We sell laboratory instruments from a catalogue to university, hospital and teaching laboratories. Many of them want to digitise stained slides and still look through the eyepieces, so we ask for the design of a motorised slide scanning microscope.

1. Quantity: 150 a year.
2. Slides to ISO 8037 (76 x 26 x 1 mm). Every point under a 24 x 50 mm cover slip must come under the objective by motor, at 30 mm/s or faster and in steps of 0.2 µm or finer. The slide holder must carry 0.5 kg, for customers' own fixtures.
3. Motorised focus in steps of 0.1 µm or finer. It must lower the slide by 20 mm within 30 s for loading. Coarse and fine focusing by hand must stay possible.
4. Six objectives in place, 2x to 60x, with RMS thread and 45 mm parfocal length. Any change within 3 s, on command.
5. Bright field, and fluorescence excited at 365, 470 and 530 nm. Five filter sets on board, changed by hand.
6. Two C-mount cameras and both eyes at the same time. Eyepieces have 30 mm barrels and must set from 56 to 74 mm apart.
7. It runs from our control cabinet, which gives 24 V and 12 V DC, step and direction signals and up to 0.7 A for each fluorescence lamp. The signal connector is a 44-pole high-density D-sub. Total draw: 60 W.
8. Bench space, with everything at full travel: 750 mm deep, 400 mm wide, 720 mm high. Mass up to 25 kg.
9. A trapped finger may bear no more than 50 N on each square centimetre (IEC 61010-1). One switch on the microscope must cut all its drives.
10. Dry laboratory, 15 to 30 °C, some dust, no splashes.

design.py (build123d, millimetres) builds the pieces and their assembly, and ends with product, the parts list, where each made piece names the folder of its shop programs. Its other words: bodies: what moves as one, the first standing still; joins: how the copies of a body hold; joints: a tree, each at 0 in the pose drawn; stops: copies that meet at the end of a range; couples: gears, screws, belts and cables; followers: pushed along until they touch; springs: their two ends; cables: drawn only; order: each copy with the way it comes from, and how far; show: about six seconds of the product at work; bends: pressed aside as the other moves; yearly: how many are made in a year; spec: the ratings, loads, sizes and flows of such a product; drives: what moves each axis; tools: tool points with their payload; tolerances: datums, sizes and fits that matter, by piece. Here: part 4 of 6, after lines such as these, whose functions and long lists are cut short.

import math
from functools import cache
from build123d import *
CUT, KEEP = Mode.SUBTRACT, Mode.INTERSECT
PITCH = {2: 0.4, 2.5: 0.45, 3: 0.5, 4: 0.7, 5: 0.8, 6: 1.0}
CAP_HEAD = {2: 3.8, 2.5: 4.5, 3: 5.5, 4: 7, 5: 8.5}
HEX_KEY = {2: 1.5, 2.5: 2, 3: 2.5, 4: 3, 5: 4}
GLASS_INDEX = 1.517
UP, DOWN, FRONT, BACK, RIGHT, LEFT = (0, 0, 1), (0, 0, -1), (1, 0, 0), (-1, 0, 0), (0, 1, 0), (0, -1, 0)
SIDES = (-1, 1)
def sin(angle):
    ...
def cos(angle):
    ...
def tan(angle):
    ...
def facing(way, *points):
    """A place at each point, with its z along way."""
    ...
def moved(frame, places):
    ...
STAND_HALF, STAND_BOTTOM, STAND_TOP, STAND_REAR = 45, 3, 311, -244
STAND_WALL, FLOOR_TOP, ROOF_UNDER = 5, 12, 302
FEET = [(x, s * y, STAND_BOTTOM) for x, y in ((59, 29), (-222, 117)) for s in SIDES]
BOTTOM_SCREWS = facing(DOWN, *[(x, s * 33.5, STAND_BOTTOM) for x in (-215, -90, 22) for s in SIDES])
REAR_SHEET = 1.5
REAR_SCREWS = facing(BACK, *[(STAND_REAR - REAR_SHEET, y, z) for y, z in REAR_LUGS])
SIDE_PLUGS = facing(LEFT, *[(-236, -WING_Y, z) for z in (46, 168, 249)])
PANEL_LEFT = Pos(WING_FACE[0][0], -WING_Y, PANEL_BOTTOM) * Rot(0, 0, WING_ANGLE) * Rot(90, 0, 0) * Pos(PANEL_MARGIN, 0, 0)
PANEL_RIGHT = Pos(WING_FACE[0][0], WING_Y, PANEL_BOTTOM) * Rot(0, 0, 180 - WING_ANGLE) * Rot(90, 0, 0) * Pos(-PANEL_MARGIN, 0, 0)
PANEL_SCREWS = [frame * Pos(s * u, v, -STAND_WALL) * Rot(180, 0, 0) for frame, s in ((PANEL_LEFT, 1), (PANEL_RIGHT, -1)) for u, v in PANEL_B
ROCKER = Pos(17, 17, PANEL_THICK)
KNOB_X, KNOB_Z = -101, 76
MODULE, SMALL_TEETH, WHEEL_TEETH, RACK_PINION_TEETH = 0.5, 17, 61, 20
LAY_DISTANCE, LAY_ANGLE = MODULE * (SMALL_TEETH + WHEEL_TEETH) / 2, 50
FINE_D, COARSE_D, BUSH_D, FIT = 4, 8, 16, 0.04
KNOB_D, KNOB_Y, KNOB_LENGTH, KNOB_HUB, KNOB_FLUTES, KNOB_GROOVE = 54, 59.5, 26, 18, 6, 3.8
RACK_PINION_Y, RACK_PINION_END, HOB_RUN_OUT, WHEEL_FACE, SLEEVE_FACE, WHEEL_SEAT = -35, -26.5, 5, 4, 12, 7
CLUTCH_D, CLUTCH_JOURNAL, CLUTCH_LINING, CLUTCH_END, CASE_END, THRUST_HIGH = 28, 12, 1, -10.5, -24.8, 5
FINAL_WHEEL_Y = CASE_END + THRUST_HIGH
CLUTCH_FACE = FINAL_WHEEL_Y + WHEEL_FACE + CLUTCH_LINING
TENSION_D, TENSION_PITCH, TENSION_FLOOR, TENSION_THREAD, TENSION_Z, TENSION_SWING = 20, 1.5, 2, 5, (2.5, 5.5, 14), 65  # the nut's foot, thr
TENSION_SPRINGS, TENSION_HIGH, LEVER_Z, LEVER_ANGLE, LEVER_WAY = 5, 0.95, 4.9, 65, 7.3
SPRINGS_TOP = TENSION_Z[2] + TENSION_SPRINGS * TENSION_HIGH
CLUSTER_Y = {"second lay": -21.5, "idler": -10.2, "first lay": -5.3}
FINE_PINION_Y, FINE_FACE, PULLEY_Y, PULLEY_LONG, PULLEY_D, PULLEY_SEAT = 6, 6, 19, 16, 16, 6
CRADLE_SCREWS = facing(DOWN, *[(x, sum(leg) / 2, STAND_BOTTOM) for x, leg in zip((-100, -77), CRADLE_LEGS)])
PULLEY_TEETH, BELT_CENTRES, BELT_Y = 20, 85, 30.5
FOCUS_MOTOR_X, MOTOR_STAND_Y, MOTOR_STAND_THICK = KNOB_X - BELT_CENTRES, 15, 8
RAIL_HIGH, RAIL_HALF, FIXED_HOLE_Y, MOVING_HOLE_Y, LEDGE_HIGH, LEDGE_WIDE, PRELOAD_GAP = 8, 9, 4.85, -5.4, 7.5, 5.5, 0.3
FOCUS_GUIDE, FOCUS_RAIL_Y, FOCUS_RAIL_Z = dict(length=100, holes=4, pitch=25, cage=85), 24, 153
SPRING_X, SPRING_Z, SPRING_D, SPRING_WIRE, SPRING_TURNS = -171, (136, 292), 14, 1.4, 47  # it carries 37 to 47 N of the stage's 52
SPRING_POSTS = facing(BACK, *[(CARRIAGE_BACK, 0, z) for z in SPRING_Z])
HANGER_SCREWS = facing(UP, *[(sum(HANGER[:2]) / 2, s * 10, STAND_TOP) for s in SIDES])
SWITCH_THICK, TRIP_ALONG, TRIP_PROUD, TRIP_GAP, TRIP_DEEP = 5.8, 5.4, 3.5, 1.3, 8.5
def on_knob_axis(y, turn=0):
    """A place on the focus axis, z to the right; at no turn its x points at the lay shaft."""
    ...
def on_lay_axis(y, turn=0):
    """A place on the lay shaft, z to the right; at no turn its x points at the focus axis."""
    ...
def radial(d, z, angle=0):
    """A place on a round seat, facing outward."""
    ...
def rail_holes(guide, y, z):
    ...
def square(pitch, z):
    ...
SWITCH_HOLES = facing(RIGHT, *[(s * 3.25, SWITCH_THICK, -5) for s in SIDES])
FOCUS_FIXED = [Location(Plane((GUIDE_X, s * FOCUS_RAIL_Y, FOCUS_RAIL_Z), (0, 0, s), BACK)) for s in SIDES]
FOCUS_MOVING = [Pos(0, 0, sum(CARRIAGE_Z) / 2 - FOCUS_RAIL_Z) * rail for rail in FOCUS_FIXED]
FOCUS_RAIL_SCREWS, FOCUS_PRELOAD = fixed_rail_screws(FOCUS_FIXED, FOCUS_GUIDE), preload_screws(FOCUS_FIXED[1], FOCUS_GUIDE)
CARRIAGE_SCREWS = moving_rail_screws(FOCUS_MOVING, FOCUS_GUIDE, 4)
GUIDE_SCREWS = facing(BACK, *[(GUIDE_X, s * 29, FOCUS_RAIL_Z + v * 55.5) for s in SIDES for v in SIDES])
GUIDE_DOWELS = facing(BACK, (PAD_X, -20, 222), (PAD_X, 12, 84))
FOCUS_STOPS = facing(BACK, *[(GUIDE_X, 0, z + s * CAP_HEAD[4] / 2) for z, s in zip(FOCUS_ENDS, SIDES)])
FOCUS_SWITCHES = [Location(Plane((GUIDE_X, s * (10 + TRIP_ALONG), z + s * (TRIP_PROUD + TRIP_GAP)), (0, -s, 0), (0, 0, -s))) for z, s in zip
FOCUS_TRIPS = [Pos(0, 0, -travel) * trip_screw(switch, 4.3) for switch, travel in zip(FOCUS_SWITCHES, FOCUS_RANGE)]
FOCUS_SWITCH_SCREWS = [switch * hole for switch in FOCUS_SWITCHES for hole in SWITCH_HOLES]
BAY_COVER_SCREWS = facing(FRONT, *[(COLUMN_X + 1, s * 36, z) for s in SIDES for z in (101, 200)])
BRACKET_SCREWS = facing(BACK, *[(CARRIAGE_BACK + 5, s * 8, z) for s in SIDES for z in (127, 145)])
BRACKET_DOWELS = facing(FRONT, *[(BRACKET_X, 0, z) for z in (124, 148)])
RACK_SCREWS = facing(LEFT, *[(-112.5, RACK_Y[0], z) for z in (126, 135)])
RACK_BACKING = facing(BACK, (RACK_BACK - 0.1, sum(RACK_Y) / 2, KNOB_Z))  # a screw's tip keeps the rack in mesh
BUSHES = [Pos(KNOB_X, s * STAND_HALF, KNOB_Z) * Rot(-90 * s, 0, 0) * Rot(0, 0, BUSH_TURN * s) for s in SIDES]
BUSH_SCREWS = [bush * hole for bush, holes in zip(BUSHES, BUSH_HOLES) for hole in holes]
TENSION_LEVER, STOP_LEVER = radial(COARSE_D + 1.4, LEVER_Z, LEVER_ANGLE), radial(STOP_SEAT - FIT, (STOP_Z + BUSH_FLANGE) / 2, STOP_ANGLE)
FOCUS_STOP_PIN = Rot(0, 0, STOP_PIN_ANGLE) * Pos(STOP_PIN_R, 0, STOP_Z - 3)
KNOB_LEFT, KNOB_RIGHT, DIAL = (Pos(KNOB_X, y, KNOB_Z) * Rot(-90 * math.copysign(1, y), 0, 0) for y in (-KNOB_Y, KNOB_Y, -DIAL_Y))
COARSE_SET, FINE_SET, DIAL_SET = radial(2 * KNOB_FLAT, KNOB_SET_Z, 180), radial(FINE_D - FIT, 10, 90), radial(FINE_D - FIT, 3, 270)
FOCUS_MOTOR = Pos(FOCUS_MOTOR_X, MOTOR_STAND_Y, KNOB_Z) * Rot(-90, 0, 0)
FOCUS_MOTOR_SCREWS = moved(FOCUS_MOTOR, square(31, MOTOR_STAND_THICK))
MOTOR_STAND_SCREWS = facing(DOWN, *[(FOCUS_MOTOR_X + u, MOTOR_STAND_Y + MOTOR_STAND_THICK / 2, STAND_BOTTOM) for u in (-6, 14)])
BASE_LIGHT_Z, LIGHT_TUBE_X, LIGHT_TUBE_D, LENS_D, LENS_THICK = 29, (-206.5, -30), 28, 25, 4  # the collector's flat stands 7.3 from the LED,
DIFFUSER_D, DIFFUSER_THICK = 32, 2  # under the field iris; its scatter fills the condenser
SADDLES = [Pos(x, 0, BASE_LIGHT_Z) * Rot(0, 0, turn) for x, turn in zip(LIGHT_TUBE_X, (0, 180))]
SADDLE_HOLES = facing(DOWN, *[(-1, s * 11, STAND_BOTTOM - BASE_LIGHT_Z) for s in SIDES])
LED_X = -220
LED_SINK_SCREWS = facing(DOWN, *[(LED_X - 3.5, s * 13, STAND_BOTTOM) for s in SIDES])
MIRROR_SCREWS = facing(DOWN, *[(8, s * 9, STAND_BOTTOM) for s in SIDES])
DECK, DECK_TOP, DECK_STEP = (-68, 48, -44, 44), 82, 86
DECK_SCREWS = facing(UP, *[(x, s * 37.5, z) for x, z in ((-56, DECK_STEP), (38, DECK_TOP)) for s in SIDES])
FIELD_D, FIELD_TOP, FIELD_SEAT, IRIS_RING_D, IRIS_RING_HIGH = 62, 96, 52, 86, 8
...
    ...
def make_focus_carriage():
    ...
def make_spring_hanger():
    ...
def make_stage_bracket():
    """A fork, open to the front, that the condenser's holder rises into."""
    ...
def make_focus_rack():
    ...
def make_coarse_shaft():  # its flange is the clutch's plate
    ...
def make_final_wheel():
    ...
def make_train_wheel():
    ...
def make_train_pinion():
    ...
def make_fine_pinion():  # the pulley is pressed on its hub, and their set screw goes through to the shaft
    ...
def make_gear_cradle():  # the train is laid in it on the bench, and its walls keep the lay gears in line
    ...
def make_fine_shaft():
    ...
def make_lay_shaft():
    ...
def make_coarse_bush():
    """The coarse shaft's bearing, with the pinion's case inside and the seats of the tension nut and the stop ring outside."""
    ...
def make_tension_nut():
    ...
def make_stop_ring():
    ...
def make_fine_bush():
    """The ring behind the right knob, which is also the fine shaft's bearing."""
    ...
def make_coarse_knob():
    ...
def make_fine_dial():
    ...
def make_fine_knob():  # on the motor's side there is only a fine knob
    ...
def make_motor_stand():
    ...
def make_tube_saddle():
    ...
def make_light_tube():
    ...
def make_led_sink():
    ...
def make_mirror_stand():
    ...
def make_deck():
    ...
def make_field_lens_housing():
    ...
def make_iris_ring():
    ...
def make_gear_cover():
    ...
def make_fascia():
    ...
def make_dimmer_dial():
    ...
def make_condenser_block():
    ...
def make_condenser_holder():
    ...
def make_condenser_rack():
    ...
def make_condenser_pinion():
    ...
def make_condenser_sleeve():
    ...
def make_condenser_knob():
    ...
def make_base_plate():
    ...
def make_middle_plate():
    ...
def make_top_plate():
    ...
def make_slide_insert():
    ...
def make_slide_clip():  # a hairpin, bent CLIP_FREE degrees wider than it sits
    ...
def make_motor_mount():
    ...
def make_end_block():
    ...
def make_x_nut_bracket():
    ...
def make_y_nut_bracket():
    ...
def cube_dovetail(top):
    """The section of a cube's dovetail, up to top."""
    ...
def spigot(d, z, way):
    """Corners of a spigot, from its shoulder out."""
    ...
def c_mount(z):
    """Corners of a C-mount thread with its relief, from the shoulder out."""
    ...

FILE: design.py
@cache
def make_side_tube():
    with BuildPart() as piece:
        turned([(20, -SPIGOT), *spigot(SIDE_SEAT, 0, -1)[::-1], (56, 0), (56, 7), (30, 20), (30, SIDE_LENGTH), *c_mount(SIDE_LENGTH), (20, SIDE_LENGTH + 4)])
    return piece.part


@cache
def make_camera_tube():
    foot = SPLITTER[5]
    with BuildPart() as piece:
        turned([(30, foot - SPIGOT), *spigot(PORT_SEAT, foot, -1)[::-1], (56, foot), (56, foot + 9), (55, foot + 9), (55, foot + 10.5), (56, foot + 10.5), (56, TUBE_TOP - 8), (48, TUBE_TOP - 7),
                (48, TUBE_TOP - 4), (40, TUBE_TOP - 3), (40, TUBE_TOP), (30, TUBE_TOP)])
        set_hole([CAMERA_SET], 3, 13, 9)
    return piece.part


@cache
def make_camera_ring():
    with BuildPart() as piece:
        turned([(20, TUBE_TOP - 14), (29, TUBE_TOP - 14), (30 - FIT, TUBE_TOP - 13.5), (30 - FIT, TUBE_TOP), (50, TUBE_TOP), (54, TUBE_TOP + 2), (54, CAMERA_Z), *c_mount(CAMERA_Z), (20, CAMERA_Z + 4)])
    return piece.part


# ---------------------------------------------------------------- Boards

def board(size, holes):
    slab(-size[0] / 2, size[0] / 2, -size[1] / 2, size[1] / 2, 0, BOARD_THICK)
    drilled([Pos(u, v, BOARD_THICK) for u, v in holes], 3.2, BOARD_THICK)


@cache
def make_driver_board():
    with BuildPart() as piece:
        board(DRIVER_BOARD, DRIVER_HOLES)
    return piece.part


@cache
def make_lamp_board():
    with BuildPart() as piece:
        board(LAMP_BOARD, LAMP_HOLES)
    return piece.part


# ---------------------------------------------------------------- Standard parts

def hexagon(across_flats):
    return [(across_flats / 2 / cos(30) * cos(a), across_flats / 2 / cos(30) * sin(a)) for a in range(0, 360, 60)]


def shank(d, length):
    return [(0, -length), (0.77 * d, -length), (d, 0.12 * d - length)]


@cache
def make_cap_screw(d, length):
    with BuildPart() as piece:
        turned([*shank(d, length), (d, 0), (CAP_HEAD[d], 0), (CAP_HEAD[d], 0.9 * d), (0.91 * CAP_HEAD[d], d), (0, d)])
        prism(hexagon(HEX_KEY[d]), "z", 0.45 * d, d, CUT)
    return piece.part


@cache
def make_countersunk_screw(d, length):
    with BuildPart() as piece:
        turned([*shank(d, length), (d, -0.62 * d), (2.24 * d, 0), (0, 0)])
        prism(hexagon(HEX_KEY[d] - 0.5), "z", -0.44 * d, 0, CUT)
    return piece.part


@cache
def make_button_screw(d, length):
    with BuildPart() as piece:
        turned([*shank(d, length), (d, 0), (1.9 * d, 0), (1.9 * d, 0.09 * d), (1.5 * d, 0.4 * d), (0.78 * d, 0.55 * d), (0, 0.55 * d)])
        prism(hexagon(HEX_KEY[d] - 0.5), "z", 0.15 * d, d, CUT)
    return piece.part


@cache
def make_set_screw(d, length):
    with BuildPart() as piece:
        turned([*shank(d, length), (d, 0), (0, 0)])
        prism(hexagon(d / 2), "z", -0.65 * d, 0, CUT)
    return piece.part


@cache
def make_cone_screw(d, length):
    with BuildPart() as piece:
        turned([(0, -length), (CONE_TIP, -length), (d, (d - CONE_TIP) / 2 - length), (d, 0), (0, 0)])
        prism(hexagon(d / 2), "z", -0.65 * d, 0, CUT)
    return piece.part


@cache
def make_jack_post():
    with BuildPart() as piece:
        prism(hexagon(JACK_HEX), "z", 0, 4.8)
        rod(JACK_D, "z", -6.4, 0)
        rod(JACK_D, "z", 0.8, 4.8, mode=CUT)
    return piece.part


@cache
def make_tapping_screw():
    with BuildPart() as piece:
        turned([(0, -9.5), (0.6, -9.5), (2.9, -7.2), (2.9, 0), (5.5, 0), (5.5, 1.4), (3.6, 2.4), (0, 2.4)])
        slab(-1.4, 1.4, -0.35, 0.35, 1.1, 2.4, mode=CUT)
        slab(-0.35, 0.35, -1.4, 1.4, 1.1, 2.4, mode=CUT)
    return piece.part


@cache
def make_thumb_screw(length):
    with BuildPart() as piece:
        turned([*shank(4, length), (4, 0), (9, 0), (9, 9.5), (8, 10), (0, 10)])
        flutes(9, 12, 1.5, 0, 10, 0.3)
    return piece.part


HUB_SCREW = dict(d=8, length=16, size=6, end=11, neck=(4.58, 2.6), relief=2, head=(13, 5.5), socket=3.3)  # ISO 7379
EYE_SCREW = dict(d=5, length=HINGE_SHOULDER, size=4, end=8, neck=(3, 2), relief=1, head=(9, 4), socket=2)
NOSE_SCREW, SPRING_POST = dict(HUB_SCREW, length=25), dict(EYE_SCREW, length=10)


@cache
def make_shoulder_screw(d, length, size, end, neck, relief, head, socket):
    top, tip, edge, rim = length + head[1], 0.6 * PITCH[size], 0.03 * d, 0.04 * head[0]
    with BuildPart() as piece:
        turned([(0, -end), (size - 2 * tip, -end), (size, tip - end), (size, -neck[1]), (neck[0], -neck[1]), (neck[0], 0), (d - 2 * edge, 0), (d, edge), (d, length - relief),
                (0.94 * d, length - relief), (0.94 * d, length), (head[0], length), (head[0], top - rim), (head[0] - 2 * rim, top), (0, top)])
        prism(hexagon(d / 2), "z", top - socket, top, CUT)
    return piece.part


@cache
def make_ring_nut():
    with BuildPart() as piece:
        ring(SLEEVE_THREAD, 35, 0, 4)
        with Locations((0, 0, 2)), PolarLocations(17.5, 6):
            Box(3.6, 3.5, 4, mode=CUT)
    return piece.part


@cache
def make_disc_spring(d, hole, thick, high):
    with BuildPart() as piece:
        turned([(d, 0), (d, thick), (hole, high), (hole, high - thick)])
    return piece.part


@cache
def make_nut(d, across_flats, high):
    with BuildPart() as piece:
        prism(hexagon(across_flats), "z", 0, high)
        turned([(d, 0), (across_flats, 0), (across_flats * 1.16, 0.2 * high), (across_flats * 1.16, 0.8 * high), (across_flats, high), (d, high)], KEEP)
    return piece.part


@cache
def make_sleeve(bore_d, d, length):
    """Washers, spacers, pins, magnets and flat glass."""
    with BuildPart() as piece:
        ring(bore_d, d, 0, length)
    return piece.part


@cache
def make_insert():
    with BuildPart() as piece:
        ring(3, 4, -4, 0)
    return piece.part


@cache
def make_standoff():
    with BuildPart() as piece:
        prism(hexagon(5.5), "z", -STANDOFF, 0)
        rod(3, "z", -STANDOFF, 0, mode=CUT)
    return piece.part


@cache
def make_inner_ring(bore_d, d):
    with BuildPart() as piece:
        ring(bore_d, bore_d + 0.3 * (d - bore_d), 0, 5)
    return piece.part


@cache
def make_outer_ring(bore_d, d):
    """The flanged ring of a miniature bearing with its shields, the flange at z = 0."""
    inner, lip = bore_d + 0.3 * (d - bore_d) + 0.06, d - 0.25 * (d - bore_d)
    with BuildPart() as piece:
        turned([(inner, 0.3), (lip, 0.3), (lip, 0.05), (d + 2, 0.05), (d + 2, 1), (d, 1), (d, 5), (lip, 5), (lip, 4.7), (inner, 4.7)])
    return piece.part


@cache
def make_housing_washer(bore_d, d):
    """The still washer of a miniature thrust ball bearing, with the balls and their cage."""
    with BuildPart() as piece:
        turned([(bore_d + 0.2, 0), (d, 0), (d, 1.5), (d - 1, 1.5), (d - 1, THRUST_HIGH - 1.5), (bore_d + 1, THRUST_HIGH - 1.5), (bore_d + 1, 1.5), (bore_d + 0.2, 1.5)])
    return piece.part


@cache
def make_shaft_washer(bore_d, d):
    with BuildPart() as piece:
        ring(bore_d, d - 0.2, THRUST_HIGH - 1.5, THRUST_HIGH)
    return piece.part


@cache
def make_ball(d):
    with BuildPart() as piece:
        Sphere(d / 2)
    return piece.part


@cache
def make_foot():
    with BuildPart() as piece:
        turned([(0, 0), (18, 0), (16, -STAND_BOTTOM), (0, -STAND_BOTTOM)])
    return piece.part


@cache
def make_plug(d, head, long):
    with BuildPart() as piece:
        turned([(0, -long), (d - 0.6, -long), (d + 0.09, 0.5 - long), (d + 0.09, 0), (head, 0), (head - 1, 1), (0, 1.2)])
    return piece.part


@cache
def make_gland():
    with BuildPart() as piece:
        turned([(0, -8), (12, -8), (12, 5.5), (16.8, 5.5), (16.8, 16), (12, 22), (0, 22)])
        prism(hexagon(15), "z", 0, 3.5)
        rod(6, "z", -8, 22, mode=CUT)
    return piece.part


# ---------------------------------------------------------------- Bought drive parts

def make_fixed_rail(guide):
    with BuildPart() as piece:
        prism(box(0.7, RAIL_HALF, 0, RAIL_HIGH - 0.3), "x", -guide["length"] / 2, guide["length"] / 2)
        prism([(0.7, 2), (-0.7, 2), (-2.66, 4), (-0.7, 6), (0.7, 6)], "x", -guide["cage"] / 2, guide["cage"] / 2)
        bore(rail_holes(guide, FIXED_HOLE_Y, 4.6), [(6, -4), (6, 0), (3.3, 0), (3.3, 5)])
    return piece.part


def make_moving_rail(guide):
    with BuildPart() as piece:
        prism([(-RAIL_HALF, 0.3), (-0.7, 0.3), (-0.7, 1.96), (-2.7, 4), (-0.7, 6.04), (-0.7, RAIL_HIGH), (-RAIL_HALF, RAIL_HIGH)], "x", -guide["length"] / 2, guide["length"] / 2)
        tapped(rail_holes(guide, MOVING_HOLE_Y, RAIL_HIGH), 3, 0, RAIL_HIGH, through=True)
    return piece.part


SPRING_ENDS = [(SPRING_X, 0, z + s * (SPRING_POST["d"] + SPRING_WIRE) / 2) for z, s in zip(SPRING_Z, SIDES)]


@cache
def make_counter_spring():
    r = (SPRING_D - SPRING_WIRE) / 2
    low, high = [end[2] - s * r for end, s in zip(SPRING_ENDS, SIDES)]
    with BuildPart() as piece:
        rod(SPRING_D, "z", low + r, high - r, SPRING_X)
        rod(SPRING_D - 2 * SPRING_WIRE, "z", low + r, high - r, SPRING_X, mode=CUT)
        for z, s in zip((low, high), SIDES):
            with BuildLine(Plane.YZ.offset(SPRING_X)) as hook:
                Line((s * r, z - s * (r + 1)), (s * r, z))
                TangentArc((s * r, z), (-s * r, z), tangent=(0, s))
            with BuildSketch(Plane.XY.offset(z - s * (r + 1))), Locations((SPRING_X, s * r)):
                Circle(SPRING_WIRE / 2 - 0.01)
            sweep(path=hook.line)
    return piece.part


STEPPERS = {11: dict(side=28.2, length=31, pitch=23, thread=2.5, shaft=12), 17: dict(side=42, length=34, pitch=31, thread=3, shaft=21)}


@cache
def make_stepper(frame):
    side, length, pitch, thread, _ = STEPPERS[frame].values()
    corners = lambda c: [(u, v) for x, y in ((1, -1), (1, 1), (-1, 1), (-1, -1)) for u, v in (((side / 2 - c) * x, side / 2 * y), (side / 2 * x, (side / 2 - c) * y))[::-x * y]]
    with BuildPart() as piece:
        prism(corners(side / 8), "z", -length, 0)
        for z0, z1 in ((-length, 7 - length), (-6, 0)):
            prism(corners(side / 16), "z", z0, z1)
        rod(22, "z", 0, 2)
        rod(5.06, "z", -20, 2, mode=CUT)
        drilled(square(pitch, 0), thread, 4.5)
    return piece.part


@cache
def make_stepper_shaft(frame):
    with BuildPart() as piece:
        end = STEPPERS[frame]["shaft"]
        turned([(0, -19.95), (5, -19.95), (5, end - 0.3), (4.4, end), (0, end)])
    return piece.part


@cache
def make_ball_screw(thread):
    with BuildPart() as piece:
        turned([(0, -25), (3.4, -25), (4, -24.7), (4, -17), (5.2, -17), (6, -16.6), (6, 0), (8, 0), (8, thread - 0.4),
                (5.99, thread - 0.4), (5.99, thread + 6.5), (5, thread + 7), (0, thread + 7)])  # the far end floats in its bearing
    return piece.part


@cache
def make_ball_nut():
    with BuildPart() as piece:
        rod(27, "z", 0, NUT_FLANGE)
        slab(-14, 14, -9, 9, 0, NUT_FLANGE, mode=KEEP)
        rod(14, "z", 0, 16)
        rod(8.06, "z", 0, 16, mode=CUT)
        clearance(NUT_HOLES, 3, NUT_FLANGE)
    return piece.part


@cache
def make_coupling():
    with BuildPart() as piece:
        turned([(5, -33.5), (16, -33.5), (16, -28.5), (13, -28.5), (13, -22.5), (16, -22.5), (16, -17.5), (4, -17.5), (4, -25.5), (5, -25.5)])
    return piece.part


@cache
def make_pulley(bore_d):
    root = 2 * PULLEY_TEETH / math.pi - 2
    with BuildPart() as piece:
        turned([(bore_d, 0), (PULLEY_D, 0), (PULLEY_D, 8), (root + 1.5, 8), (root + 1.5, PULLEY_LONG - 1), (PULLEY_D, PULLEY_LONG - 1), (PULLEY_D, PULLEY_LONG), (bore_d, PULLEY_LONG)])
        set_hole([pulley_set(bore_d)], 3, 6, 6)
    return piece.part


def pulley_set(bore_d):
    return radial(bore_d, 3.5, 270)


@cache
def make_belt():
    inner = PULLEY_TEETH / math.pi - 0.25
    with BuildPart() as piece:
        for r, mode in ((inner + 0.7, Mode.ADD), (inner, CUT)):
            prism(box(FOCUS_MOTOR_X - r, KNOB_X + r, KNOB_Z - r, KNOB_Z + r, r), "y", BELT_Y - 3, BELT_Y + 3, mode)
    return piece.part


@cache
def make_limit_switch():
    with BuildPart() as piece:
        slab(-6.4, 6.4, 0, SWITCH_THICK, -6.5, 0)
        drilled(SWITCH_HOLES, 2.2, SWITCH_THICK)
    return piece.part


@cache
def make_switch_lever():
    with BuildPart() as piece:
        prism([(-6, 0), (-4, 0), (6.4, 2.2), (6.4, 2.5), (-4, 0.3), (-6, 0.3)], "y", 1.2, 4.6)
    return piece.part


@cache
def make_plunger():
    with BuildPart() as piece:
        turned([(0, -9), (4, -9), (4, -0.4), (3.2, 0), (2.56, 0), (2.56, -3), (0, -3)])
        slab(-2, 2, -0.3, 0.3, -9, -8.3, mode=CUT)
    return piece.part


@cache
def make_plunger_ball():
    with BuildPart() as piece:
        with Locations((0, 0, -0.45)):
            Sphere(1.25)
    return piece.part


CENTRING_D = 4  # thread, M
CENTRING_L = 15  # body length, without the nose
CENTRING_NOSE = 1.5  # pin diameter
CENTRING_S = 1.5  # stroke; the nose stands out as far
CENTRING_SLOT = 0.6  # screwdriver slot's width; 0 with a hexagon socket
CENTRING_HEX = 0  # hexagon socket across flats; 0 with a slot
CENTRING_DEEP = 0.7  # depth of the slot or socket


def make_centring_body():
    lip = 0.15 * CENTRING_D
    with BuildPart() as body:
        with Locations((0, 0, -CENTRING_L / 2)):
            Cylinder(CENTRING_D / 2, CENTRING_L)
        chamfer(body.edges().filter_by(GeomType.CIRCLE), 0.1 * CENTRING_D)
        with Locations((0, 0, -lip / 2)):
            Cylinder(CENTRING_NOSE / 2 + 0.05, lip, mode=Mode.SUBTRACT)
        with Locations((0, 0, -lip - 0.35 * CENTRING_L)):
            Cylinder(CENTRING_NOSE / 2 + 0.08 * CENTRING_D, 0.7 * CENTRING_L, mode=Mode.SUBTRACT)  # room for the spring
        if CENTRING_SLOT:
            with Locations((0, 0, CENTRING_DEEP / 2 - CENTRING_L)):
                Box(2 * CENTRING_D, CENTRING_SLOT, CENTRING_DEEP, mode=Mode.SUBTRACT)
        else:
            with BuildSketch(Plane.XY.offset(-CENTRING_L)):
                RegularPolygon(CENTRING_HEX / 2, 6, major_radius=False)
            extrude(amount=CENTRING_DEEP, mode=Mode.SUBTRACT)
    return body.part


def make_centring_pin():
    lip = 0.15 * CENTRING_D
    with BuildPart() as pin:
        with Locations((0, 0, (CENTRING_S - lip) / 2)):
            Cylinder(CENTRING_NOSE / 2, CENTRING_S + lip)
        fillet(pin.edges().filter_by(GeomType.CIRCLE).sort_by(Axis.Z)[-1], 0.42 * CENTRING_NOSE)
        with Locations((0, 0, -lip - 0.1 * CENTRING_D - 0.01)):
            Cylinder(CENTRING_NOSE / 2 + 0.07 * CENTRING_D, 0.2 * CENTRING_D + 0.02)  # the collar, stops under the lip
    return pin.part


# ---------------------------------------------------------------- Bought optics

@cache
def make_objective(length):
    with BuildPart() as piece:
        turned([(13, 4.5), (RMS_D, 4.5), (RMS_D, 0), (24, 0), (24, -5), (23.4, -5), (23.4, -6), (24, -6), (24, 8 - length), (23.4, 8 - length), (23.4, 6.5 - length), (24, 6.5 - length),
                (24, 4.5 - length), (19, 2.5 - length), (10, -length), (7, -length), (7, 0.5 - length), (0, 0.5 - length), (0, 1), (13, 1)])
    return piece.part

@cache
def make_condenser():
    (foot, seat), (wide, narrow), apex = HOLDER_Z, CONDENSER_BARREL, -APERTURE_LEVER / 2 / sin(APERTURE_SWING)
    with BuildPart() as piece:
        turned([(0, foot + 2), (34, foot + 2), (34, foot), (wide, foot), (narrow, seat), (48.5, seat), (48.5, seat + 8), (40, seat + 8), (40, seat + 10), (30, TOP_LENS_Z[0] - 1), (0, TOP_LENS_Z[0] - 1)])
        prism([(apex, 0), *[(apex + 40 * cos(APERTURE_SWING), s * 40 * sin(APERTURE_SWING)) for s in SIDES]], "z", *APERTURE_Z, CUT)  # the iris lever's way
        rod(42, "z", *APERTURE_Z, mode=CUT)
        rod(36, "z", *APERTURE_Z)
        x, y = TOP_LENS_PIVOT
        slab(x - 4.5, x + 9.5, y - 8, y + 8, seat + 8, TOP_LENS_Z[0], 2)
        rod(5, "z", *TOP_LENS_Z[:2], x, y)
        for side in SIDES:  # the top lens's lever stops on these
            rod(2, "z", *TOP_LENS_Z[:2], *(Pos(x, y) * Rot(0, 0, side * TOP_LENS_SWING / 2) * Pos(7, side * 3)).position.to_tuple()[:2])
    return piece.part


@cache
def make_top_lens():  # its lever ends over the iris lever, 2 short of the X nut bracket's way
    (x, y), (seat, arm, top), d, tip = TOP_LENS_PIVOT, TOP_LENS_Z, TOP_LENS_D, TOP_LENS_LEVER
    lever, under = Pos(x, y) * Rot(0, 0, TOP_LENS_SWING / 2), seat + 0.05
    with BuildPart() as piece:
        turned([(0, under), (d, under), (d, top - 8), (d - 3, top), (0, top)])
        prism(lever * outline(box(-d, 0, -4, 4)), "z", under, arm)
        prism(lever * outline(box(0, tip, -2, 2)), "z", under, arm)
        prism(lever * outline(box(tip - 4, tip, -2, 2)), "z", APERTURE_Z[1] + 0.5, under)
        rod(10, "z", under, arm, x, y)
        rod(5.06, "z", under, arm, x, y, CUT)
    return piece.part


@cache
def make_condenser_iris():  # its lever reaches out in front of the holder, where a finger finds it
    low, high = APERTURE_Z[0] + 0.05, APERTURE_Z[1] - 0.05
    with BuildPart() as piece:
        ring(36.06, 41.9, low, high)
        prism([(20, low), (54, low), (54, HOLDER_Z[0] + 2, 1), (58, HOLDER_Z[0] + 2, 1), (58, high, 2), (20, high)], "y", -APERTURE_LEVER / 2, APERTURE_LEVER / 2)
    return piece.part


@cache
def make_lens(d, thick, focal):
    radius = (GLASS_INDEX - 1) * focal
    rim = thick - radius + math.sqrt(radius ** 2 - d ** 2 / 4)
    with BuildPart() as piece:
        with BuildSketch(Plane.XZ):
            with BuildLine():
                Polyline((d / 2, rim), (d / 2, 0), (0, 0), (0, thick))
                TangentArc((0, thick), (d / 2, rim), tangent=(1, 0))
            make_face()
        revolve(axis=Axis.Z)
    return piece.part


@cache
def make_asphere(d, thick):
    rim = 1.2
    with BuildPart() as piece:
        with BuildSketch(Plane.XZ):
            with BuildLine():
                Polyline((d / 2, rim), (d / 2, 0), (0, 0), (0, thick))
                Bezier((0, thick), (d / 4, thick), (d / 2, rim))
            make_face()
        revolve(axis=Axis.Z)
    return piece.part


@cache
def make_glass(x, y, z):
    """Slides, mirrors and cemented cubes, standing on z = 0."""
    with BuildPart() as piece:
        slab(-x / 2, x / 2, -y / 2, y / 2, 0, z)
    return piece.part


@cache
def make_filter_cube():
    half, top, shoulder = CUBE_SIDE / 2, CUBE_SET.position.Z, WHEEL_Z[0] - CUBE_DOVETAIL - 0.1
    with BuildPart() as piece:
        slab(-half, half, -half, half, WHEEL_Z[0] - 36, shoulder)
        prism([(-CUBE_NECK, shoulder), (CUBE_NECK, shoulder), *cube_dovetail(top)[1:], cube_dovetail(top)[0]], "x", -half, half)
        slab(HUB_D / 2 - CUBE_R, -half, -4, 4, HUB_Z + 4, shoulder)
        rod(CUBE_SWING, "z", WHEEL_Z[0] - 36, top, -CUBE_R, 0, KEEP)
        rod(CUBE_BORE, "z", WHEEL_Z[0] - 36, top, mode=CUT)
        rod(CUBE_BORE - 1, "x", 0, half, 0, LIGHT_Z, CUT)
    return piece.part


@cache
def make_cube_filters():
    half = CUBE_BORE / 2 + 1
    with BuildPart() as piece:
        prism([(-half, LIGHT_Z - half), (half, LIGHT_Z + half), (half, LIGHT_Z + half + 1.5), (-half, LIGHT_Z - half + 1.5)], "y", -half, half)
        rod(CUBE_BORE, "z", LIGHT_Z - 15, LIGHT_Z + 15, mode=KEEP)
    return piece.part


@cache
def make_head_prism():  # it parts the light evenly between eyes and cameras; no shuttle
    (rear, front), top = PRISM_X, PRISM_FOOT + PRISM_HIGH
    with BuildPart() as piece:
        prism([(rear, PRISM_FOOT), (front, PRISM_FOOT), (front - PRISM_HIGH * tan(VIEW_ANGLE), top), (rear + 8, top), (rear, top - 14)], "y", -PRISM_HALF, PRISM_HALF)
    return piece.part


@cache
def make_eye_prism(splitting):
    """A rhomboid from the hinge to one eye; the left one has a wedge cemented on that lets half the light go on."""
    half = PRISM_SIDE / 2
    with BuildPart() as piece:
        prism([(-half, 0), (EYE_ARM - half, 0), (EYE_ARM + half, PRISM_SIDE), (-half if splitting else half, PRISM_SIDE)], "y", -half, half)
    return piece.part


@cache
def make_iris():
    with BuildPart() as piece:
        turned([(IRIS_OPEN, 0), (IRIS_D, 0), (IRIS_D, 1.2), (30, 1.2), (30, IRIS_HIGH - 1.2), (IRIS_D, IRIS_HIGH - 1.2), (IRIS_D, IRIS_HIGH), (IRIS_OPEN, IRIS_HIGH)])
    return piece.part


@cache
def make_iris_lever():
    with BuildPart() as piece:
        ring(30.06, IRIS_D - 0.4, 1.25, IRIS_HIGH - 1.25)
        slab(RING_NOTCH[0] + 1.5, -17, -IRIS_LEVER / 2, IRIS_LEVER / 2, 1.25, IRIS_HIGH - 1.25)
    return piece.part


@cache
def make_eyepiece():
    top, d = EYE_TUBE_TOP, EYE_BARREL - FIT
    with BuildPart() as piece:
        turned([(0, top - 18), (24, top - 18), (24, top - 22), (d, top - 22), (d, top), (36, top), (36, top + 8), (34, top + 9), (34, top + 15), (39, top + 17), (40, top + 26, 2), (37, top + 28),
                (27, top + 28), (25, top + 23), (0, top + 23)])
        flutes(34, 24, 2, top + 10, top + 15, 0.4)
        with Locations((0, 0, top + 6)), PolarLocations(18, 11, 195, 165):  # the dioptre scale
            Box(0.6, 0.4, 4, mode=CUT)
    return piece.part


@cache
def make_camera_base():
    with BuildPart() as piece:
        slab(-51, 49, -44, 44, CAMERA_Z + 6, CAMERA_Z + 28, 8)
        chamfer(edges_at(piece, "z", CAMERA_Z + 6), 1.5)
        turned([(0, CAMERA_Z), (60, CAMERA_Z), (66, CAMERA_Z + 3), (66, CAMERA_Z + 6), (0, CAMERA_Z + 6)])
        rod(C_MOUNT, "z", CAMERA_Z, CAMERA_Z + 17.5, mode=CUT)
    return piece.part


@cache
def make_camera_top():
    foot, top = CAMERA_Z + 28, CAMERA_Z + 61
    with BuildPart() as piece:
        slab(-51, 49, -44, 44, foot, top, 8)
        fillet(edges_at(piece, "z", top), 3.5)
        for k in range(5):
            for side in SIDES:
                slab(-52, 47, *sorted((side * 39, side * 45)), foot + 3 + 5.4 * k, foot + 5.4 + 5.4 * k, mode=CUT)
        slab(10, 38, -20, 20, top, top + 1.2, 4)
        rod(8, "z", top, top + 1.2, -22, -14)
    return piece.part


@cache
def make_focus_camera():  # it stands 5.5 behind the image plane, and finds the focus from the blur
    with BuildPart() as piece:
        rod(28.5, "z", 0, 7)
        slab(-14.5, 14.5, -14.5, 14.5, 7, 35, 3)
        rod(C_MOUNT, "z", 0, 6, mode=CUT)
        prism(Face(outline(box(-15, 15, -15, 15)).outer_wire(), [outline(box(-14.1, 14.1, -14.1, 14.1, 2.6)).outer_wire()]), "z", 13.5, 14, CUT)  # the seam behind its front
        for side in SIDES:
            drilled(facing((0, side, 0), *[(s * 9.5, side * 14.5, z) for s in SIDES for z in (11, 31)]), 2, 2)
    return piece.part


# ---------------------------------------------------------------- Bought electrics

@cache
def make_led():
    with BuildPart() as piece:
        turned([(0, 0), (20, 0), (20, 1.6), (5, 1.6), (5, 2.4), (3, 4), (0, 4.4)])
    return piece.part


@cache
def make_fan():
    with BuildPart() as piece:
        slab(-30, 30, -30, 30, -15, 0, 4)
        ring(26, 57, -15, 0, CUT)
        for angle in (0, 90):
            with Locations(Pos(0, 0, -1) * Rot(0, 0, angle)):
                Box(58, 3, 2)
        with Locations((0, 0, -8)), PolarLocations(19.5, 7):
            Box(15, 12, 1, rotation=(35, 0, 0))
        tapped(square(50, 0), 3, 0, 15, through=True)
    return piece.part


@cache
def make_rocker_switch():
    with BuildPart() as piece:
        slab(-9.5, 9.5, -6.35, 6.35, -11, 0)
        slab(-3.9, 3.9, -2.4, 2.4, -17.1, -11)
        slab(-10.5, 10.5, -7.5, 7.5, 0, 2)
        prism([(-8.3, 2), (8.3, 2), (8.3, 5), (0, 3), (-8.3, 3)], "y", -5, 5)
    return piece.part


@cache
def make_socket():
    """A round push-pull socket, M12 x 1, its flange's face on z = 0."""
    with BuildPart() as piece:
        turned([(0, -12), (10, -12), (10, -2), (15, -2), (15, 0), (12, 0), (12, 7), (9, 7), (9, 1), (0, 1)])
    return piece.part


@cache
def make_lamp_socket():
    with BuildPart() as piece:
        turned([(0, 1), (8, 1), (8, -2), (13.5, -2), (15, 0), (12, 0), (12, 9), (10, 9), (10, 13), (0, 13)])
    return piece.part


@cache
def make_cable_plug():
    with BuildPart() as piece:
        turned([(0, 1), (9.02, 1), (9.02, 7.5), (12, 7.5), (12, 24), (8, 32), (0, 32)])
    return piece.part


@cache
def make_control_socket():
    with BuildPart() as piece:
        slab(-26.5, 26.5, -6.25, 6.25, 0, 1, 1)
        prism([(-19, 4, 2), (-17.6, -4, 2), (17.6, -4, 2), (19, 4, 2)], "z", 1, 7)
        slab(-20.65, 20.65, -5.35, 5.35, -9, 0, 2.5)
        drilled([Pos(s * JACK_Y, 0, 1) for s in SIDES], 3.1, 1)
    return piece.part


@cache
def make_push_button():
    with BuildPart() as piece:
        turned([(0, -16), (10, -16), (10, -8), (12, -8), (12, 0), (14, 0), (14, 1), (10.5, 1.5), (10, 3.5), (0, 4)])
    return piece.part


@cache
def make_encoder():
    with BuildPart() as piece:
        slab(-6, 6, -6, 6, -FASCIA_WALL - 7, -FASCIA_WALL)
        rod(7, "z", -FASCIA_WALL, 2.6)
        rod(4.06, "z", -FASCIA_WALL - 4, 2.6, mode=CUT)
    return piece.part


@cache
def make_encoder_shaft():
    with BuildPart() as piece:
        turned([(0, -FASCIA_WALL - 3.95), (4, -FASCIA_WALL - 3.95), (4, 2.65), (6, 2.65), (6, 7.8), (0, 7.8)])
    return piece.part


@cache
def make_hall_sensor():
    with BuildPart() as piece:
        turned([(0, 0), (4, 0), (4, 10), (3, 10), (3, 12), (0, 12)])
    return piece.part


# ---------------------------------------------------------------- Screws

def backed_out(places, length):
    """Where a screw stands whose tip bears at each place."""
    return [place * Pos(0, 0, length) for place in places]


HALF_TOOTH = 180 / WHEEL_TEETH
FINE_PULLEY = on_knob_axis(PULLEY_Y, -LAY_ANGLE)
MOTOR_PULLEY = FOCUS_MOTOR * Pos(0, 0, PULLEY_Y - MOTOR_STAND_Y)
CONDENSER_KNOB = CONDENSER_AXIS * Pos(0, 0, CONDENSER_KNOB_Y)
FASTENERS = {  # what they hold: screw, body, places
    "side panels": ("Cap screw M3x8", "stand", PANEL_SCREWS),
    "focus rails": ("Cap screw M3x10", "stand", FOCUS_RAIL_SCREWS),
    "focus preload": ("Set screw with thread lock M3x5", "stand", backed_out(FOCUS_PRELOAD, 5)),
    "guide base": ("Cap screw M4x12", "stand", GUIDE_SCREWS),
    "spring hanger": ("Countersunk screw M3x16", "stand", HANGER_SCREWS),
    "carriage": ("Cap screw M3x10", "carriage", CARRIAGE_SCREWS),
    "focus stops": ("Cap screw M4x6", "stand", FOCUS_STOPS),
    "focus switches": ("Cap screw M2x10", "stand", FOCUS_SWITCH_SCREWS),
    "bay cover": ("Button screw M3x6", "stand", BAY_COVER_SCREWS),
    "coarse bush": ("Cap screw M3x12", "stand", BUSH_SCREWS[:2]),
    "fine bush": ("Cap screw M3x12", "stand", BUSH_SCREWS[2:]),
    "stop lever": ("Stop lever screw", "stop ring", backed_out([BUSHES[0] * STOP_LEVER], 10)),
    "focus trips": ("Button screw with thread lock M3x8", "carriage", FOCUS_TRIPS),
    "x trips": ("Button screw with thread lock M3x8", "top plate", moved(NUTS[0], NUT_TRIPS[0])),
    "y trips": ("Button screw with thread lock M3x8", "carriage", moved(NUTS[1], NUT_TRIPS[1])),
    "lead ducts": ("Cap screw M2x6", "middle plate", DUCT_SCREWS),
    "click spring": ("Button screw with thread lock M3x5", "stand", moved(NOSEPIECE * LEAF, LEAF_HOLES)),
    "gear cradle": ("Tapping screw", "stand", CRADLE_SCREWS),
    "coarse knob": ("Set screw M4x10", "coarse shaft", backed_out([KNOB_LEFT * COARSE_SET], 10)),
    "fine knobs": ("Set screw M3x8", "fine shaft", backed_out([KNOB_RIGHT * FINE_SET, DIAL * DIAL_SET], 8)),
    "fine pulley": ("Set screw M3x6", "fine shaft", backed_out([FINE_PULLEY * pulley_set(FINE_D - FIT)], 6)),
    "motor pulley": ("Set screw M3x5", "focus rotor", backed_out([MOTOR_PULLEY * pulley_set(5)], 5)),
    "focus motor": ("Cap screw M3x12", "stand", FOCUS_MOTOR_SCREWS),
    "motor stand": ("Button screw with thread lock M4x10", "stand", MOTOR_STAND_SCREWS),
    "bottom plate": ("Countersunk screw M3x8", "stand", BOTTOM_SCREWS),
    "base light": ("Countersunk screw M3x8", "stand", LED_SINK_SCREWS + MIRROR_SCREWS + [saddle * hole for saddle in SADDLES for hole in SADDLE_HOLES]),
    "field lens": ("Cap screw M3x10", "stand", FIELD_SCREWS),
    "fascia": ("Button screw M3x6", "stand", FASCIA_SCREWS),
    "dimmer dial": ("Set screw M3x5", "dimmer", backed_out([DIMMER_DIAL * DIMMER_SET], 5)),
    "deck": ("Countersunk screw M3x12", "stand", DECK_SCREWS),
    "gear cover": ("Cap screw M3x10", "stand", GEAR_COVER_SCREWS),
    "stage bracket": ("Cap screw M4x35", "carriage", BRACKET_SCREWS),
    "focus rack": ("Cap screw M3x16", "carriage", RACK_SCREWS),
    "rack backing": ("Set screw with thread lock M4x25", "stand", backed_out(RACK_BACKING, 25)),
    "condenser rack": ("Countersunk screw M3x12", "condenser", CONDENSER_RACK_SCREWS),
    "condenser block": ("Cap screw M4x16", "carriage", BLOCK_SCREWS),
    "condenser sleeve": ("Set screw M3x3", "carriage", backed_out([SLEEVE_SET], 3)),
    "condenser knob": ("Set screw M3x8", "condenser pinion", backed_out([CONDENSER_KNOB * CONDENSER_KNOB_SET], 8)),
    "condenser": ("Thumb screw", "condenser", backed_out(CENTRING, 16)),
    "base plate": ("Countersunk screw M4x16", "carriage", BASE_PLATE_SCREWS),
    "y rails": ("Cap screw M3x10", "carriage", Y_RAIL_SCREWS),
    "x rails": ("Cap screw M3x10", "middle plate", X_RAIL_SCREWS),
    "y preload": ("Set screw with thread lock M3x5", "carriage", backed_out(Y_PRELOAD, 5)),
    "x preload": ("Set screw with thread lock M3x8", "middle plate", backed_out(X_PRELOAD, 8)),
    "middle plate": ("Cap screw M3x10", "middle plate", MIDDLE_SCREWS),
    "top plate": ("Cap screw M3x8", "top plate", TOP_SCREWS),
    "x nut bracket": ("Cap screw M3x10", "top plate", moved(NUTS[0], X_NUT_HOLES)),
    "y nut bracket": ("Cap screw M3x10", "carriage", moved(NUTS[1], Y_NUT_HOLES)),
    "x nut": ("Cap screw M3x10", "top plate", moved(NUTS[0], NUT_HOLES)),
    "y nut": ("Cap screw M3x10", "carriage", moved(NUTS[1], NUT_HOLES)),
    "x motor": ("Cap screw M2.5x40", "middle plate", moved(X_DRIVE, MOUNT_MOTOR_HOLES)),
    "y motor": ("Cap screw M2.5x40", "middle plate", moved(Y_DRIVE, MOUNT_MOTOR_HOLES)),
    "x switches": ("Cap screw M2x10", "middle plate", [switch * hole for switch in STAGE_SWITCHES[:2] for hole in SWITCH_HOLES]),
    "y switches": ("Cap screw M2x10", "middle plate", [switch * hole for switch in STAGE_SWITCHES[2:] for hole in SWITCH_HOLES]),
    "drive blocks": ("Button screw with thread lock M3x8", "middle plate", DRIVE_BLOCK_SCREWS),
    "drive covers": ("Button screw M3x6", "middle plate", COVER_SCREWS[0] + COVER_SCREWS[1]),
    "junction box": ("Countersunk screw M3x6", "middle plate", JUNCTION_SCREWS),
    "slide insert": ("Countersunk screw M3x6", "top plate", INSERT_SCREWS),
    "levelling": ("Set screw M3x3", "top plate", backed_out(LEVELLING, 3)),
    "slide clip": ("Cap screw M2x3", "top plate", CLIP_SCREW),
    "nosepiece pinion": ("Set screw M3x3", "nosepiece rotor", backed_out([NOSEPIECE * NOSE_PINION * NOSE_PINION_SET], 3)),
    "nosepiece motor": ("Cap screw M2.5x8", "stand", moved(NOSEPIECE, NOSE_MOTOR_HOLES)),
    "nosepiece cover": ("Cap screw M3x10", "stand", moved(NOSEPIECE, NOSE_COVER_HOLES)),
    "wedge": ("Cap screw M4x16", "stand", WEDGE_SCREWS),
    "nosepiece plate": ("Cap screw M4x16", "stand", NOSE_PLATE_SCREWS),
    "drive beam": ("Cap screw M3x16", "stand", BEAM_SCREWS),
    "beam top": ("Button screw M3x6", "stand", BEAM_TOP_SCREWS),
    "drive box": ("Cap screw M3x10", "stand", DRIVE_BOX_SCREWS),
    "drive box lid": ("Tapping screw", "stand", BOX_LID_SCREWS),
    "relay stand": ("Cap screw M3x12", "stand", moved(RELAY_STAND, RELAY_HOLES)),
    "field stop": ("Countersunk screw M3x12", "stand", moved(FIELD_STOP, STOP_HOLES)),
    "turret post": ("Countersunk screw M4x10", "stand", POST_SCREW),
    "turret base": ("Countersunk screw M3x8", "stand", TURRET_BASE_SCREWS),
    "filter cubes": ("Set screw M3x5", "filter wheel", backed_out([WHEEL * cube * CUBE_SET for cube in FITTED_CUBES], 5)),
    "illuminator": ("Countersunk screw M3x12", "stand", BODY_SCREWS[:-2]),
    "arm nose": ("Cap screw M3x12", "stand", BODY_SCREWS[-2:]),
    "turret cover": ("Countersunk screw M3x8", "stand", TURRET_COVER_SCREWS),
    "rear slider": ("Cap screw M3x6", "rear slider", moved(SLIDERS[0], SLIDER_STOP)),
    "front slider": ("Cap screw M3x6", "front slider", moved(SLIDERS[1], SLIDER_STOP)),
    "arm": ("Cap screw M5x16", "stand", ARM_BOLTS),
    "mirror holder": ("Cap screw M3x16", "stand", MIRROR_HOLDER_SCREWS),
    "heat spreader": ("Countersunk screw M3x10", "stand", SPREADER_SCREWS),
    "heat sink": ("Cap screw M3x10", "stand", SINK_SCREWS),
    "lamp collar": ("Cap screw M4x25", "stand", COLLAR_SCREWS),
    "fan": ("Countersunk screw M3x12", "stand", FAN_SCREWS),
    "lamp plates": ("Countersunk screw M3x8", "stand", LAMP_SCREWS[0] + LAMP_SCREWS[1]),
    "lamphouse": ("Set screw M4x10", "stand", backed_out(COLLAR_SETS, 10)),
    "head seat": ("Countersunk screw M3x12", "stand", SEAT_SCREWS),
    "head plate": ("Countersunk screw M3x12", "stand", HEAD_SCREWS),
    "head ring": ("Countersunk screw M3x20", "stand", RING_SCREWS),
    "head": ("Cone screw", "stand", backed_out(HEAD_SETS, 10)),
    "binocular neck": ("Cap screw M2.5x16", "stand", moved(BINO_HUB, NECK_HOLES)),
    "left eye plate": ("Cap screw M3x10", "left eye", moved(BINOCULAR, BINO_PLATE_HOLES[0])),
    "right eye plate": ("Cap screw M3x10", "right eye", moved(BINOCULAR, BINO_PLATE_HOLES[1])),
    "left eyepiece": ("Set screw M3x3", "left eye", backed_out([EYES[0] * EYE_SET], 3)),
    "right eyepiece": ("Set screw M3x3", "right eye", backed_out([EYES[1] * EYE_SET], 3)),
    "splitter lid": ("Button screw M3x6", "stand", SPLITTER_LID_SCREWS),
    "adapter": ("Set screw M3x8", "stand", backed_out([*PORT_SETS, SIDE_SET, CAMERA_SET], 8)),
    "standoffs": ("Button screw M3x5", "stand", [post * Pos(0, 0, -STANDOFF - REAR_SHEET) * Rot(180, 0, 0) for post in BOARD_POSTS]),
    "boards": ("Button screw M3x5", "stand", [post * Pos(0, 0, BOARD_THICK) for post in BOARD_POSTS]),
    "control socket": ("Jack post", "stand", JACK_POSTS),
    "rear cover": ("Button screw M3x6", "stand", REAR_SCREWS)}
DOWELS = {  # the copy that they are pressed into: body, places
    "Stand-1": ("stand", GUIDE_DOWELS + ARM_DOWELS), "Focus carriage-1": ("carriage", BRACKET_DOWELS),
    "Nosepiece plate-1": ("stand", NOSE_PLATE_DOWELS), "Nosepiece wedge-1": ("stand", WEDGE_DOWELS + moved(NOSEPIECE, NOSE_COVER_DOWELS)),
    "Left eye shell-1": ("left eye", moved(BINOCULAR, BINO_DOWELS[0])), "Right eye shell-1": ("right eye", moved(BINOCULAR, BINO_DOWELS[1])),
    **{f"Motor mount-{n}": ("middle plate", moved(drive, MOUNT_DOWELS)) for n, drive in enumerate(DRIVES, 1)}}


def places_of(screw):
    return [place for name, _, places in FASTENERS.values() if name == screw for place in places]


# ---------------------------------------------------------------- Places of the other bought parts

OBJECTIVES = {"20x": 39, "40x": 41, "60x": 41, "2x": 26, "4x": 28, "10x": 35}  # lengths; the first is in use
OBJECTIVE_AT = dict(zip(OBJECTIVES, moved(NOSEPIECE, PORT_PLACES)))
DOWEL_PLACES = [place for _, places in DOWELS.values() for place in places]
SWITCHES = FOCUS_SWITCHES + STAGE_SWITCHES
SMALL_MOTORS = [*STAGE_MOTORS, NOSEPIECE * NOSE_MOTOR]
HUB_ENDS = [NOSEPIECE * Pos(0, 0, TURRET_Z[0] - 1), NOSEPIECE * Pos(0, 0, TURRET_Z[1] + 1) * Rot(180, 0, 0),
            WHEEL * Pos(0, 0, HUB_Z - 1), WHEEL * Pos(0, 0, HUB_Z + HUB_HIGH + 1) * Rot(180, 0, 0)]
NOSE_PIN, WHEEL_PIN = [end * Pos(0, 0, reach) * Rot(180, 0, 0) for end, reach in zip(HUB_ENDS[::3], (NOSE_SCREW["length"] - HUB_WASHER, HUB_SCREW["length"]))]

PLUNGERS = [WHEEL_PLUNGER, *[slider * SLIDER_PLUNGER for slider in SLIDERS]]
BALLS_IN = [0.07, 0, 0]  # how far each ball is pushed in while it sits in its seat
TRAIN_PINIONS = [on_lay_axis(CLUSTER_Y["first lay"]), on_knob_axis(CLUSTER_Y["idler"]), on_lay_axis(CLUSTER_Y["second lay"])]
TRAIN_WHEELS = [pinion * Pos(0, 0, SLEEVE_FACE) * Rot(0, 0, HALF_TOOTH) for pinion in TRAIN_PINIONS]
ALONG_X = Rot(0, 90, 0)
TENSION_STACK = [BUSHES[0] * Pos(0, 0, TENSION_Z[2] + (k + k % 2) * TENSION_HIGH) * Rot(180 * (k % 2), 0, 0) for k in range(TENSION_SPRINGS)]
CLUTCH_THRUST, KNOB_THRUST = on_knob_axis(CASE_END), BUSHES[0] * Pos(0, 0, SPRINGS_TOP)
ON_MIRROR = Pos(0, 0, -MIRROR_SIZE[2] / 2)
LEDS = facing(FRONT, *[(CHASSIS_X[0], 0, z) for z in CHANNEL_HEIGHTS])
SOCKETS = [POWER_SOCKET, STAGE_SOCKET, NOSE_SOCKET]
PANEL_NUTS = [socket * Pos(0, 0, wall) for socket, wall in zip([*SOCKETS, LAMP_SOCKET], (REAR_SHEET, BOX_WALL, BOX_WALL, LAMP_SHEET))] + [button * Pos(0, 0, -FASCIA_WALL) * Rot(180, 0, 0) for button in BUTTONS]
INSERTS = [screw * Pos(0, 0, -grip) for screws, grip in ((TURRET_COVER_SCREWS, 3), (JUNCTION_SCREWS, COVER_SHEET), (PANEL_SCREWS, STAND_WALL)) for screw in screws]
BOLT_CAPS = [Pos(bolt.position.X, bolt.position.Y, BODY_Z[1]) for bolt in ARM_BOLTS]

if __name__ == "__main__":
    assembly = Compound(children=[
        Pos() * make_stand(),  # Stand-1
        *[Pos(*foot) * make_foot() for foot in FEET],  # Foot
        PANEL_LEFT * make_left_panel(),  # Left panel-1
        PANEL_RIGHT * make_right_panel(),  # Right panel-1
        PANEL_LEFT * ROCKER * make_rocker_switch(),  # Power switch-1
        *[place * make_plug(6, 10, 4) for place in SIDE_PLUGS],  # Side plug
        Pos() * make_filter_door(),  # Filter door-1
        Pos() * make_bottom_plate(),  # Bottom plate-1
        Pos() * make_rear_cover(),  # Rear cover-1
        Pos() * make_bay_cover(),  # Bay cover-1
        Pos() * make_focus_guide_base(),  # Focus guide base-1
        *[rail * make_fixed_rail(FOCUS_GUIDE) for rail in FOCUS_FIXED],  # Focus guide fixed rail
        *[rail * make_moving_rail(FOCUS_GUIDE) for rail in FOCUS_MOVING],  # Focus guide moving rail
        Pos() * make_focus_carriage(),  # Focus carriage-1
        Pos() * make_spring_hanger(),  # Spring hanger-1
        *[post * make_shoulder_screw(**SPRING_POST) for post in SPRING_POSTS],  # Spring post
        Pos() * make_counter_spring(),  # Counter spring-1
        Pos() * make_stage_bracket(),  # Stage bracket-1
        Pos() * make_focus_rack(),  # Focus rack-1
        on_knob_axis(0, -LAY_ANGLE) * make_coarse_shaft(),  # Coarse shaft-1
        on_knob_axis(FINAL_WHEEL_Y, HALF_TOOTH) * make_final_wheel(),  # Final wheel-1
        on_knob_axis(CLUTCH_FACE - CLUTCH_LINING) * make_sleeve(CLUTCH_JOURNAL + 0.2, CLUTCH_D, CLUTCH_LINING),  # Clutch lining-1
        CLUTCH_THRUST * make_housing_washer(CLUTCH_JOURNAL, 21),  # Clutch thrust bearing-1
        CLUTCH_THRUST * make_shaft_washer(CLUTCH_JOURNAL, 21),  # Clutch thrust washer-1
        BUSHES[0] * make_tension_nut(),  # Tension nut-1
        *[place * make_disc_spring(16, 8.2, 0.6, TENSION_HIGH) for place in TENSION_STACK],  # Tension spring
        KNOB_THRUST * make_housing_washer(COARSE_D, 16),  # Knob thrust bearing-1
        KNOB_THRUST * make_shaft_washer(COARSE_D, 16),  # Knob thrust washer-1
        KNOB_LEFT * Pos(0, 0, KNOB_HUB) * make_nut(COARSE_D, 13, 4),  # Clutch nut-1
        BUSHES[0] * make_stop_ring(),  # Stop ring-1
        BUSHES[0] * FOCUS_STOP_PIN * make_sleeve(0, 3, 14),  # Focus stop pin-1
        Pos() * make_gear_cradle(),  # Gear cradle-1
        *[place * make_train_pinion() for place in TRAIN_PINIONS],  # Train pinion
        *[place * make_train_wheel() for place in TRAIN_WHEELS],  # Train wheel
        on_knob_axis(FINE_PINION_Y) * make_fine_pinion(),  # Fine pinion-1
        on_knob_axis(0) * make_fine_shaft(),  # Fine shaft-1
        on_lay_axis(0) * make_lay_shaft(),  # Lay shaft-1
        BUSHES[0] * make_coarse_bush(),  # Coarse bush-1
        BUSHES[1] * make_fine_bush(),  # Fine bush-1
        BUSHES[0] * TENSION_LEVER * make_sleeve(0, 3, 30),  # Tension lever-1
        KNOB_LEFT * make_coarse_knob(),  # Coarse knob-1
        DIAL * make_fine_dial(),  # Fine dial-1
        KNOB_RIGHT * make_fine_knob(),  # Fine knob-1
        Pos() * make_motor_stand(),  # Motor stand-1
        FOCUS_MOTOR * make_stepper(17),  # Focus motor-1
        FOCUS_MOTOR * make_stepper_shaft(17),  # Focus motor rotor-1
        MOTOR_PULLEY * make_pulley(5),  # Motor pulley-1
        FINE_PULLEY * make_pulley(PULLEY_SEAT),  # Fine pulley-1
        Pos() * make_belt(),  # Focus belt-1
        *[switch * make_limit_switch() for switch in SWITCHES],  # Limit switch
        *[switch * make_switch_lever() for switch in SWITCHES],  # Limit switch lever
        Pos() * make_led_sink(),  # LED sink-1
        Pos(LED_X, 0, BASE_LIGHT_Z) * ALONG_X * make_led(),  # White LED-1
        *[saddle * make_tube_saddle() for saddle in SADDLES],  # Tube saddle
        SADDLES[0] * ALONG_X * make_light_tube(),  # Light tube-1
        SADDLES[0] * Pos(-LENS_THICK - 0.2, 0, 0) * ALONG_X * make_asphere(LENS_D, 14),  # Base collector-1
        Pos() * make_mirror_stand(),  # Mirror stand-1
        Pos(0, 0, BASE_LIGHT_Z) * Rot(0, -45, 0) * Pos(0, 0, -2) * make_glass(34, 26, 2),  # Base mirror-1
        Pos() * make_deck(),  # Deck-1
        Pos(0, 0, DECK_TOP - DIFFUSER_THICK) * make_sleeve(0, DIFFUSER_D, DIFFUSER_THICK),  # Diffuser-1
        Pos() * make_field_lens_housing(),  # Field lens housing-1
        Pos(0, 0, FIELD_TOP - 6) * make_lens(36, LENS_THICK, 160),  # Field lens-1
        IRIS * make_iris(),  # Field iris-1
        IRIS * make_iris_lever(),  # Field iris lever-1
        Pos(0, 0, DECK_TOP + 0.1) * make_iris_ring(),  # Iris ring-1
        Pos() * make_gear_cover(),  # Gear cover-1
        Pos() * make_fascia(),  # Fascia-1
        FASCIA * make_encoder(),  # Dimmer encoder-1
        FASCIA * make_encoder_shaft(),  # Dimmer encoder shaft-1
        FASCIA * make_nut(7, 10, 2),  # Encoder nut-1
        DIMMER_DIAL * make_dimmer_dial(),  # Dimmer dial-1
        *[button * make_push_button() for button in BUTTONS],  # Push button
        Pos() * make_condenser_block(),  # Condenser block-1
        Pos() * make_condenser_holder(),  # Condenser holder-1
        Pos() * make_condenser_rack(),  # Condenser rack-1
        STOP_PIN * Pos(0, 0, -8) * make_sleeve(0, 3, 16),  # Stop pin-1
        CONDENSER_AXIS * make_condenser_pinion(),  # Condenser pinion-1
        CONDENSER_AXIS * make_condenser_sleeve(),  # Condenser sleeve-1
        CONDENSER_KNOB * Pos(0, 0, -0.6) * make_sleeve(7.2, 13, 0.6),  # Drag washer-1
        CONDENSER_KNOB * make_condenser_knob(),  # Condenser knob-1
        Pos() * make_condenser(),  # Condenser-1
        Pos() * make_condenser_iris(),  # Condenser iris-1
        Pos() * make_top_lens(),  # Condenser top lens-1
        CENTRING_PLUNGER * Rot(180, 0, 0) * make_centring_body(),  # Centring plunger-1
        CENTRING_PLUNGER * Pos(0, 0, CENTRING_PUSHED) * Rot(180, 0, 0) * make_centring_pin(),  # Centring plunger pin-1
        Pos() * make_base_plate(),  # Stage base plate-1
        Pos() * make_middle_plate(),  # Stage middle plate-1
        Pos() * make_top_plate(),  # Stage top plate-1
        Pos() * make_slide_insert(),  # Slide insert-1
        CLIP * make_slide_clip(),  # Slide clip-1
        CLIP_SCREW[0] * Pos(0, 0, -CLIP_WASHER) * make_sleeve(2.2, 5, CLIP_WASHER),  # Clip washer-1
        Pos(*SLIDE_AT) * make_glass(*SLIDE_SIZE),  # Specimen slide-1
        *[rail * make_fixed_rail(Y_GUIDE) for rail in Y_RAILS],  # Y guide fixed rail
        *[rail * make_moving_rail(Y_GUIDE) for rail in Y_MOVING],  # Y guide moving rail
        *[rail * make_fixed_rail(X_GUIDE) for rail in X_RAILS],  # X guide fixed rail
        *[rail * make_moving_rail(X_GUIDE) for rail in X_RAILS],  # X guide moving rail
        *[drive * make_motor_mount() for drive in DRIVES],  # Motor mount
        *[block * make_end_block() for block in END_BLOCKS],  # End block
        *[motor * make_stepper(11) for motor in SMALL_MOTORS],  # Stepper motor
        *[motor * make_stepper_shaft(11) for motor in SMALL_MOTORS],  # Stepper rotor
        *[drive * make_coupling() for drive in DRIVES],  # Coupling
        X_DRIVE * make_ball_screw(THREADS[0]),  # X ball screw-1
        NUTS[0] * make_ball_nut(),  # X ball nut-1
        NUTS[0] * make_x_nut_bracket(),  # X nut bracket-1
        Y_DRIVE * make_ball_screw(THREADS[1]),  # Y ball screw-1
        NUTS[1] * make_ball_nut(),  # Y ball nut-1
        NUTS[1] * make_y_nut_bracket(),  # Y nut bracket-1
        *[place * make_outer_ring(6, 13) for place in SCREW_BEARINGS],  # Screw bearing outer ring
        *[place * make_inner_ring(6, 13) for place in SCREW_BEARINGS],  # Screw bearing inner ring
        *[drive * Pos(0, 0, -7) * make_sleeve(6.1, 8, 2) for drive in DRIVES],  # Bearing spacer
        *[drive * Pos(0, 0, -12.3) * make_sleeve(6.1, 8, 0.3) for drive in DRIVES],  # Bearing shim
        *[drive * Pos(0, 0, -15.3) * make_nut(6, 10, 3) for drive in DRIVES],  # Bearing nut
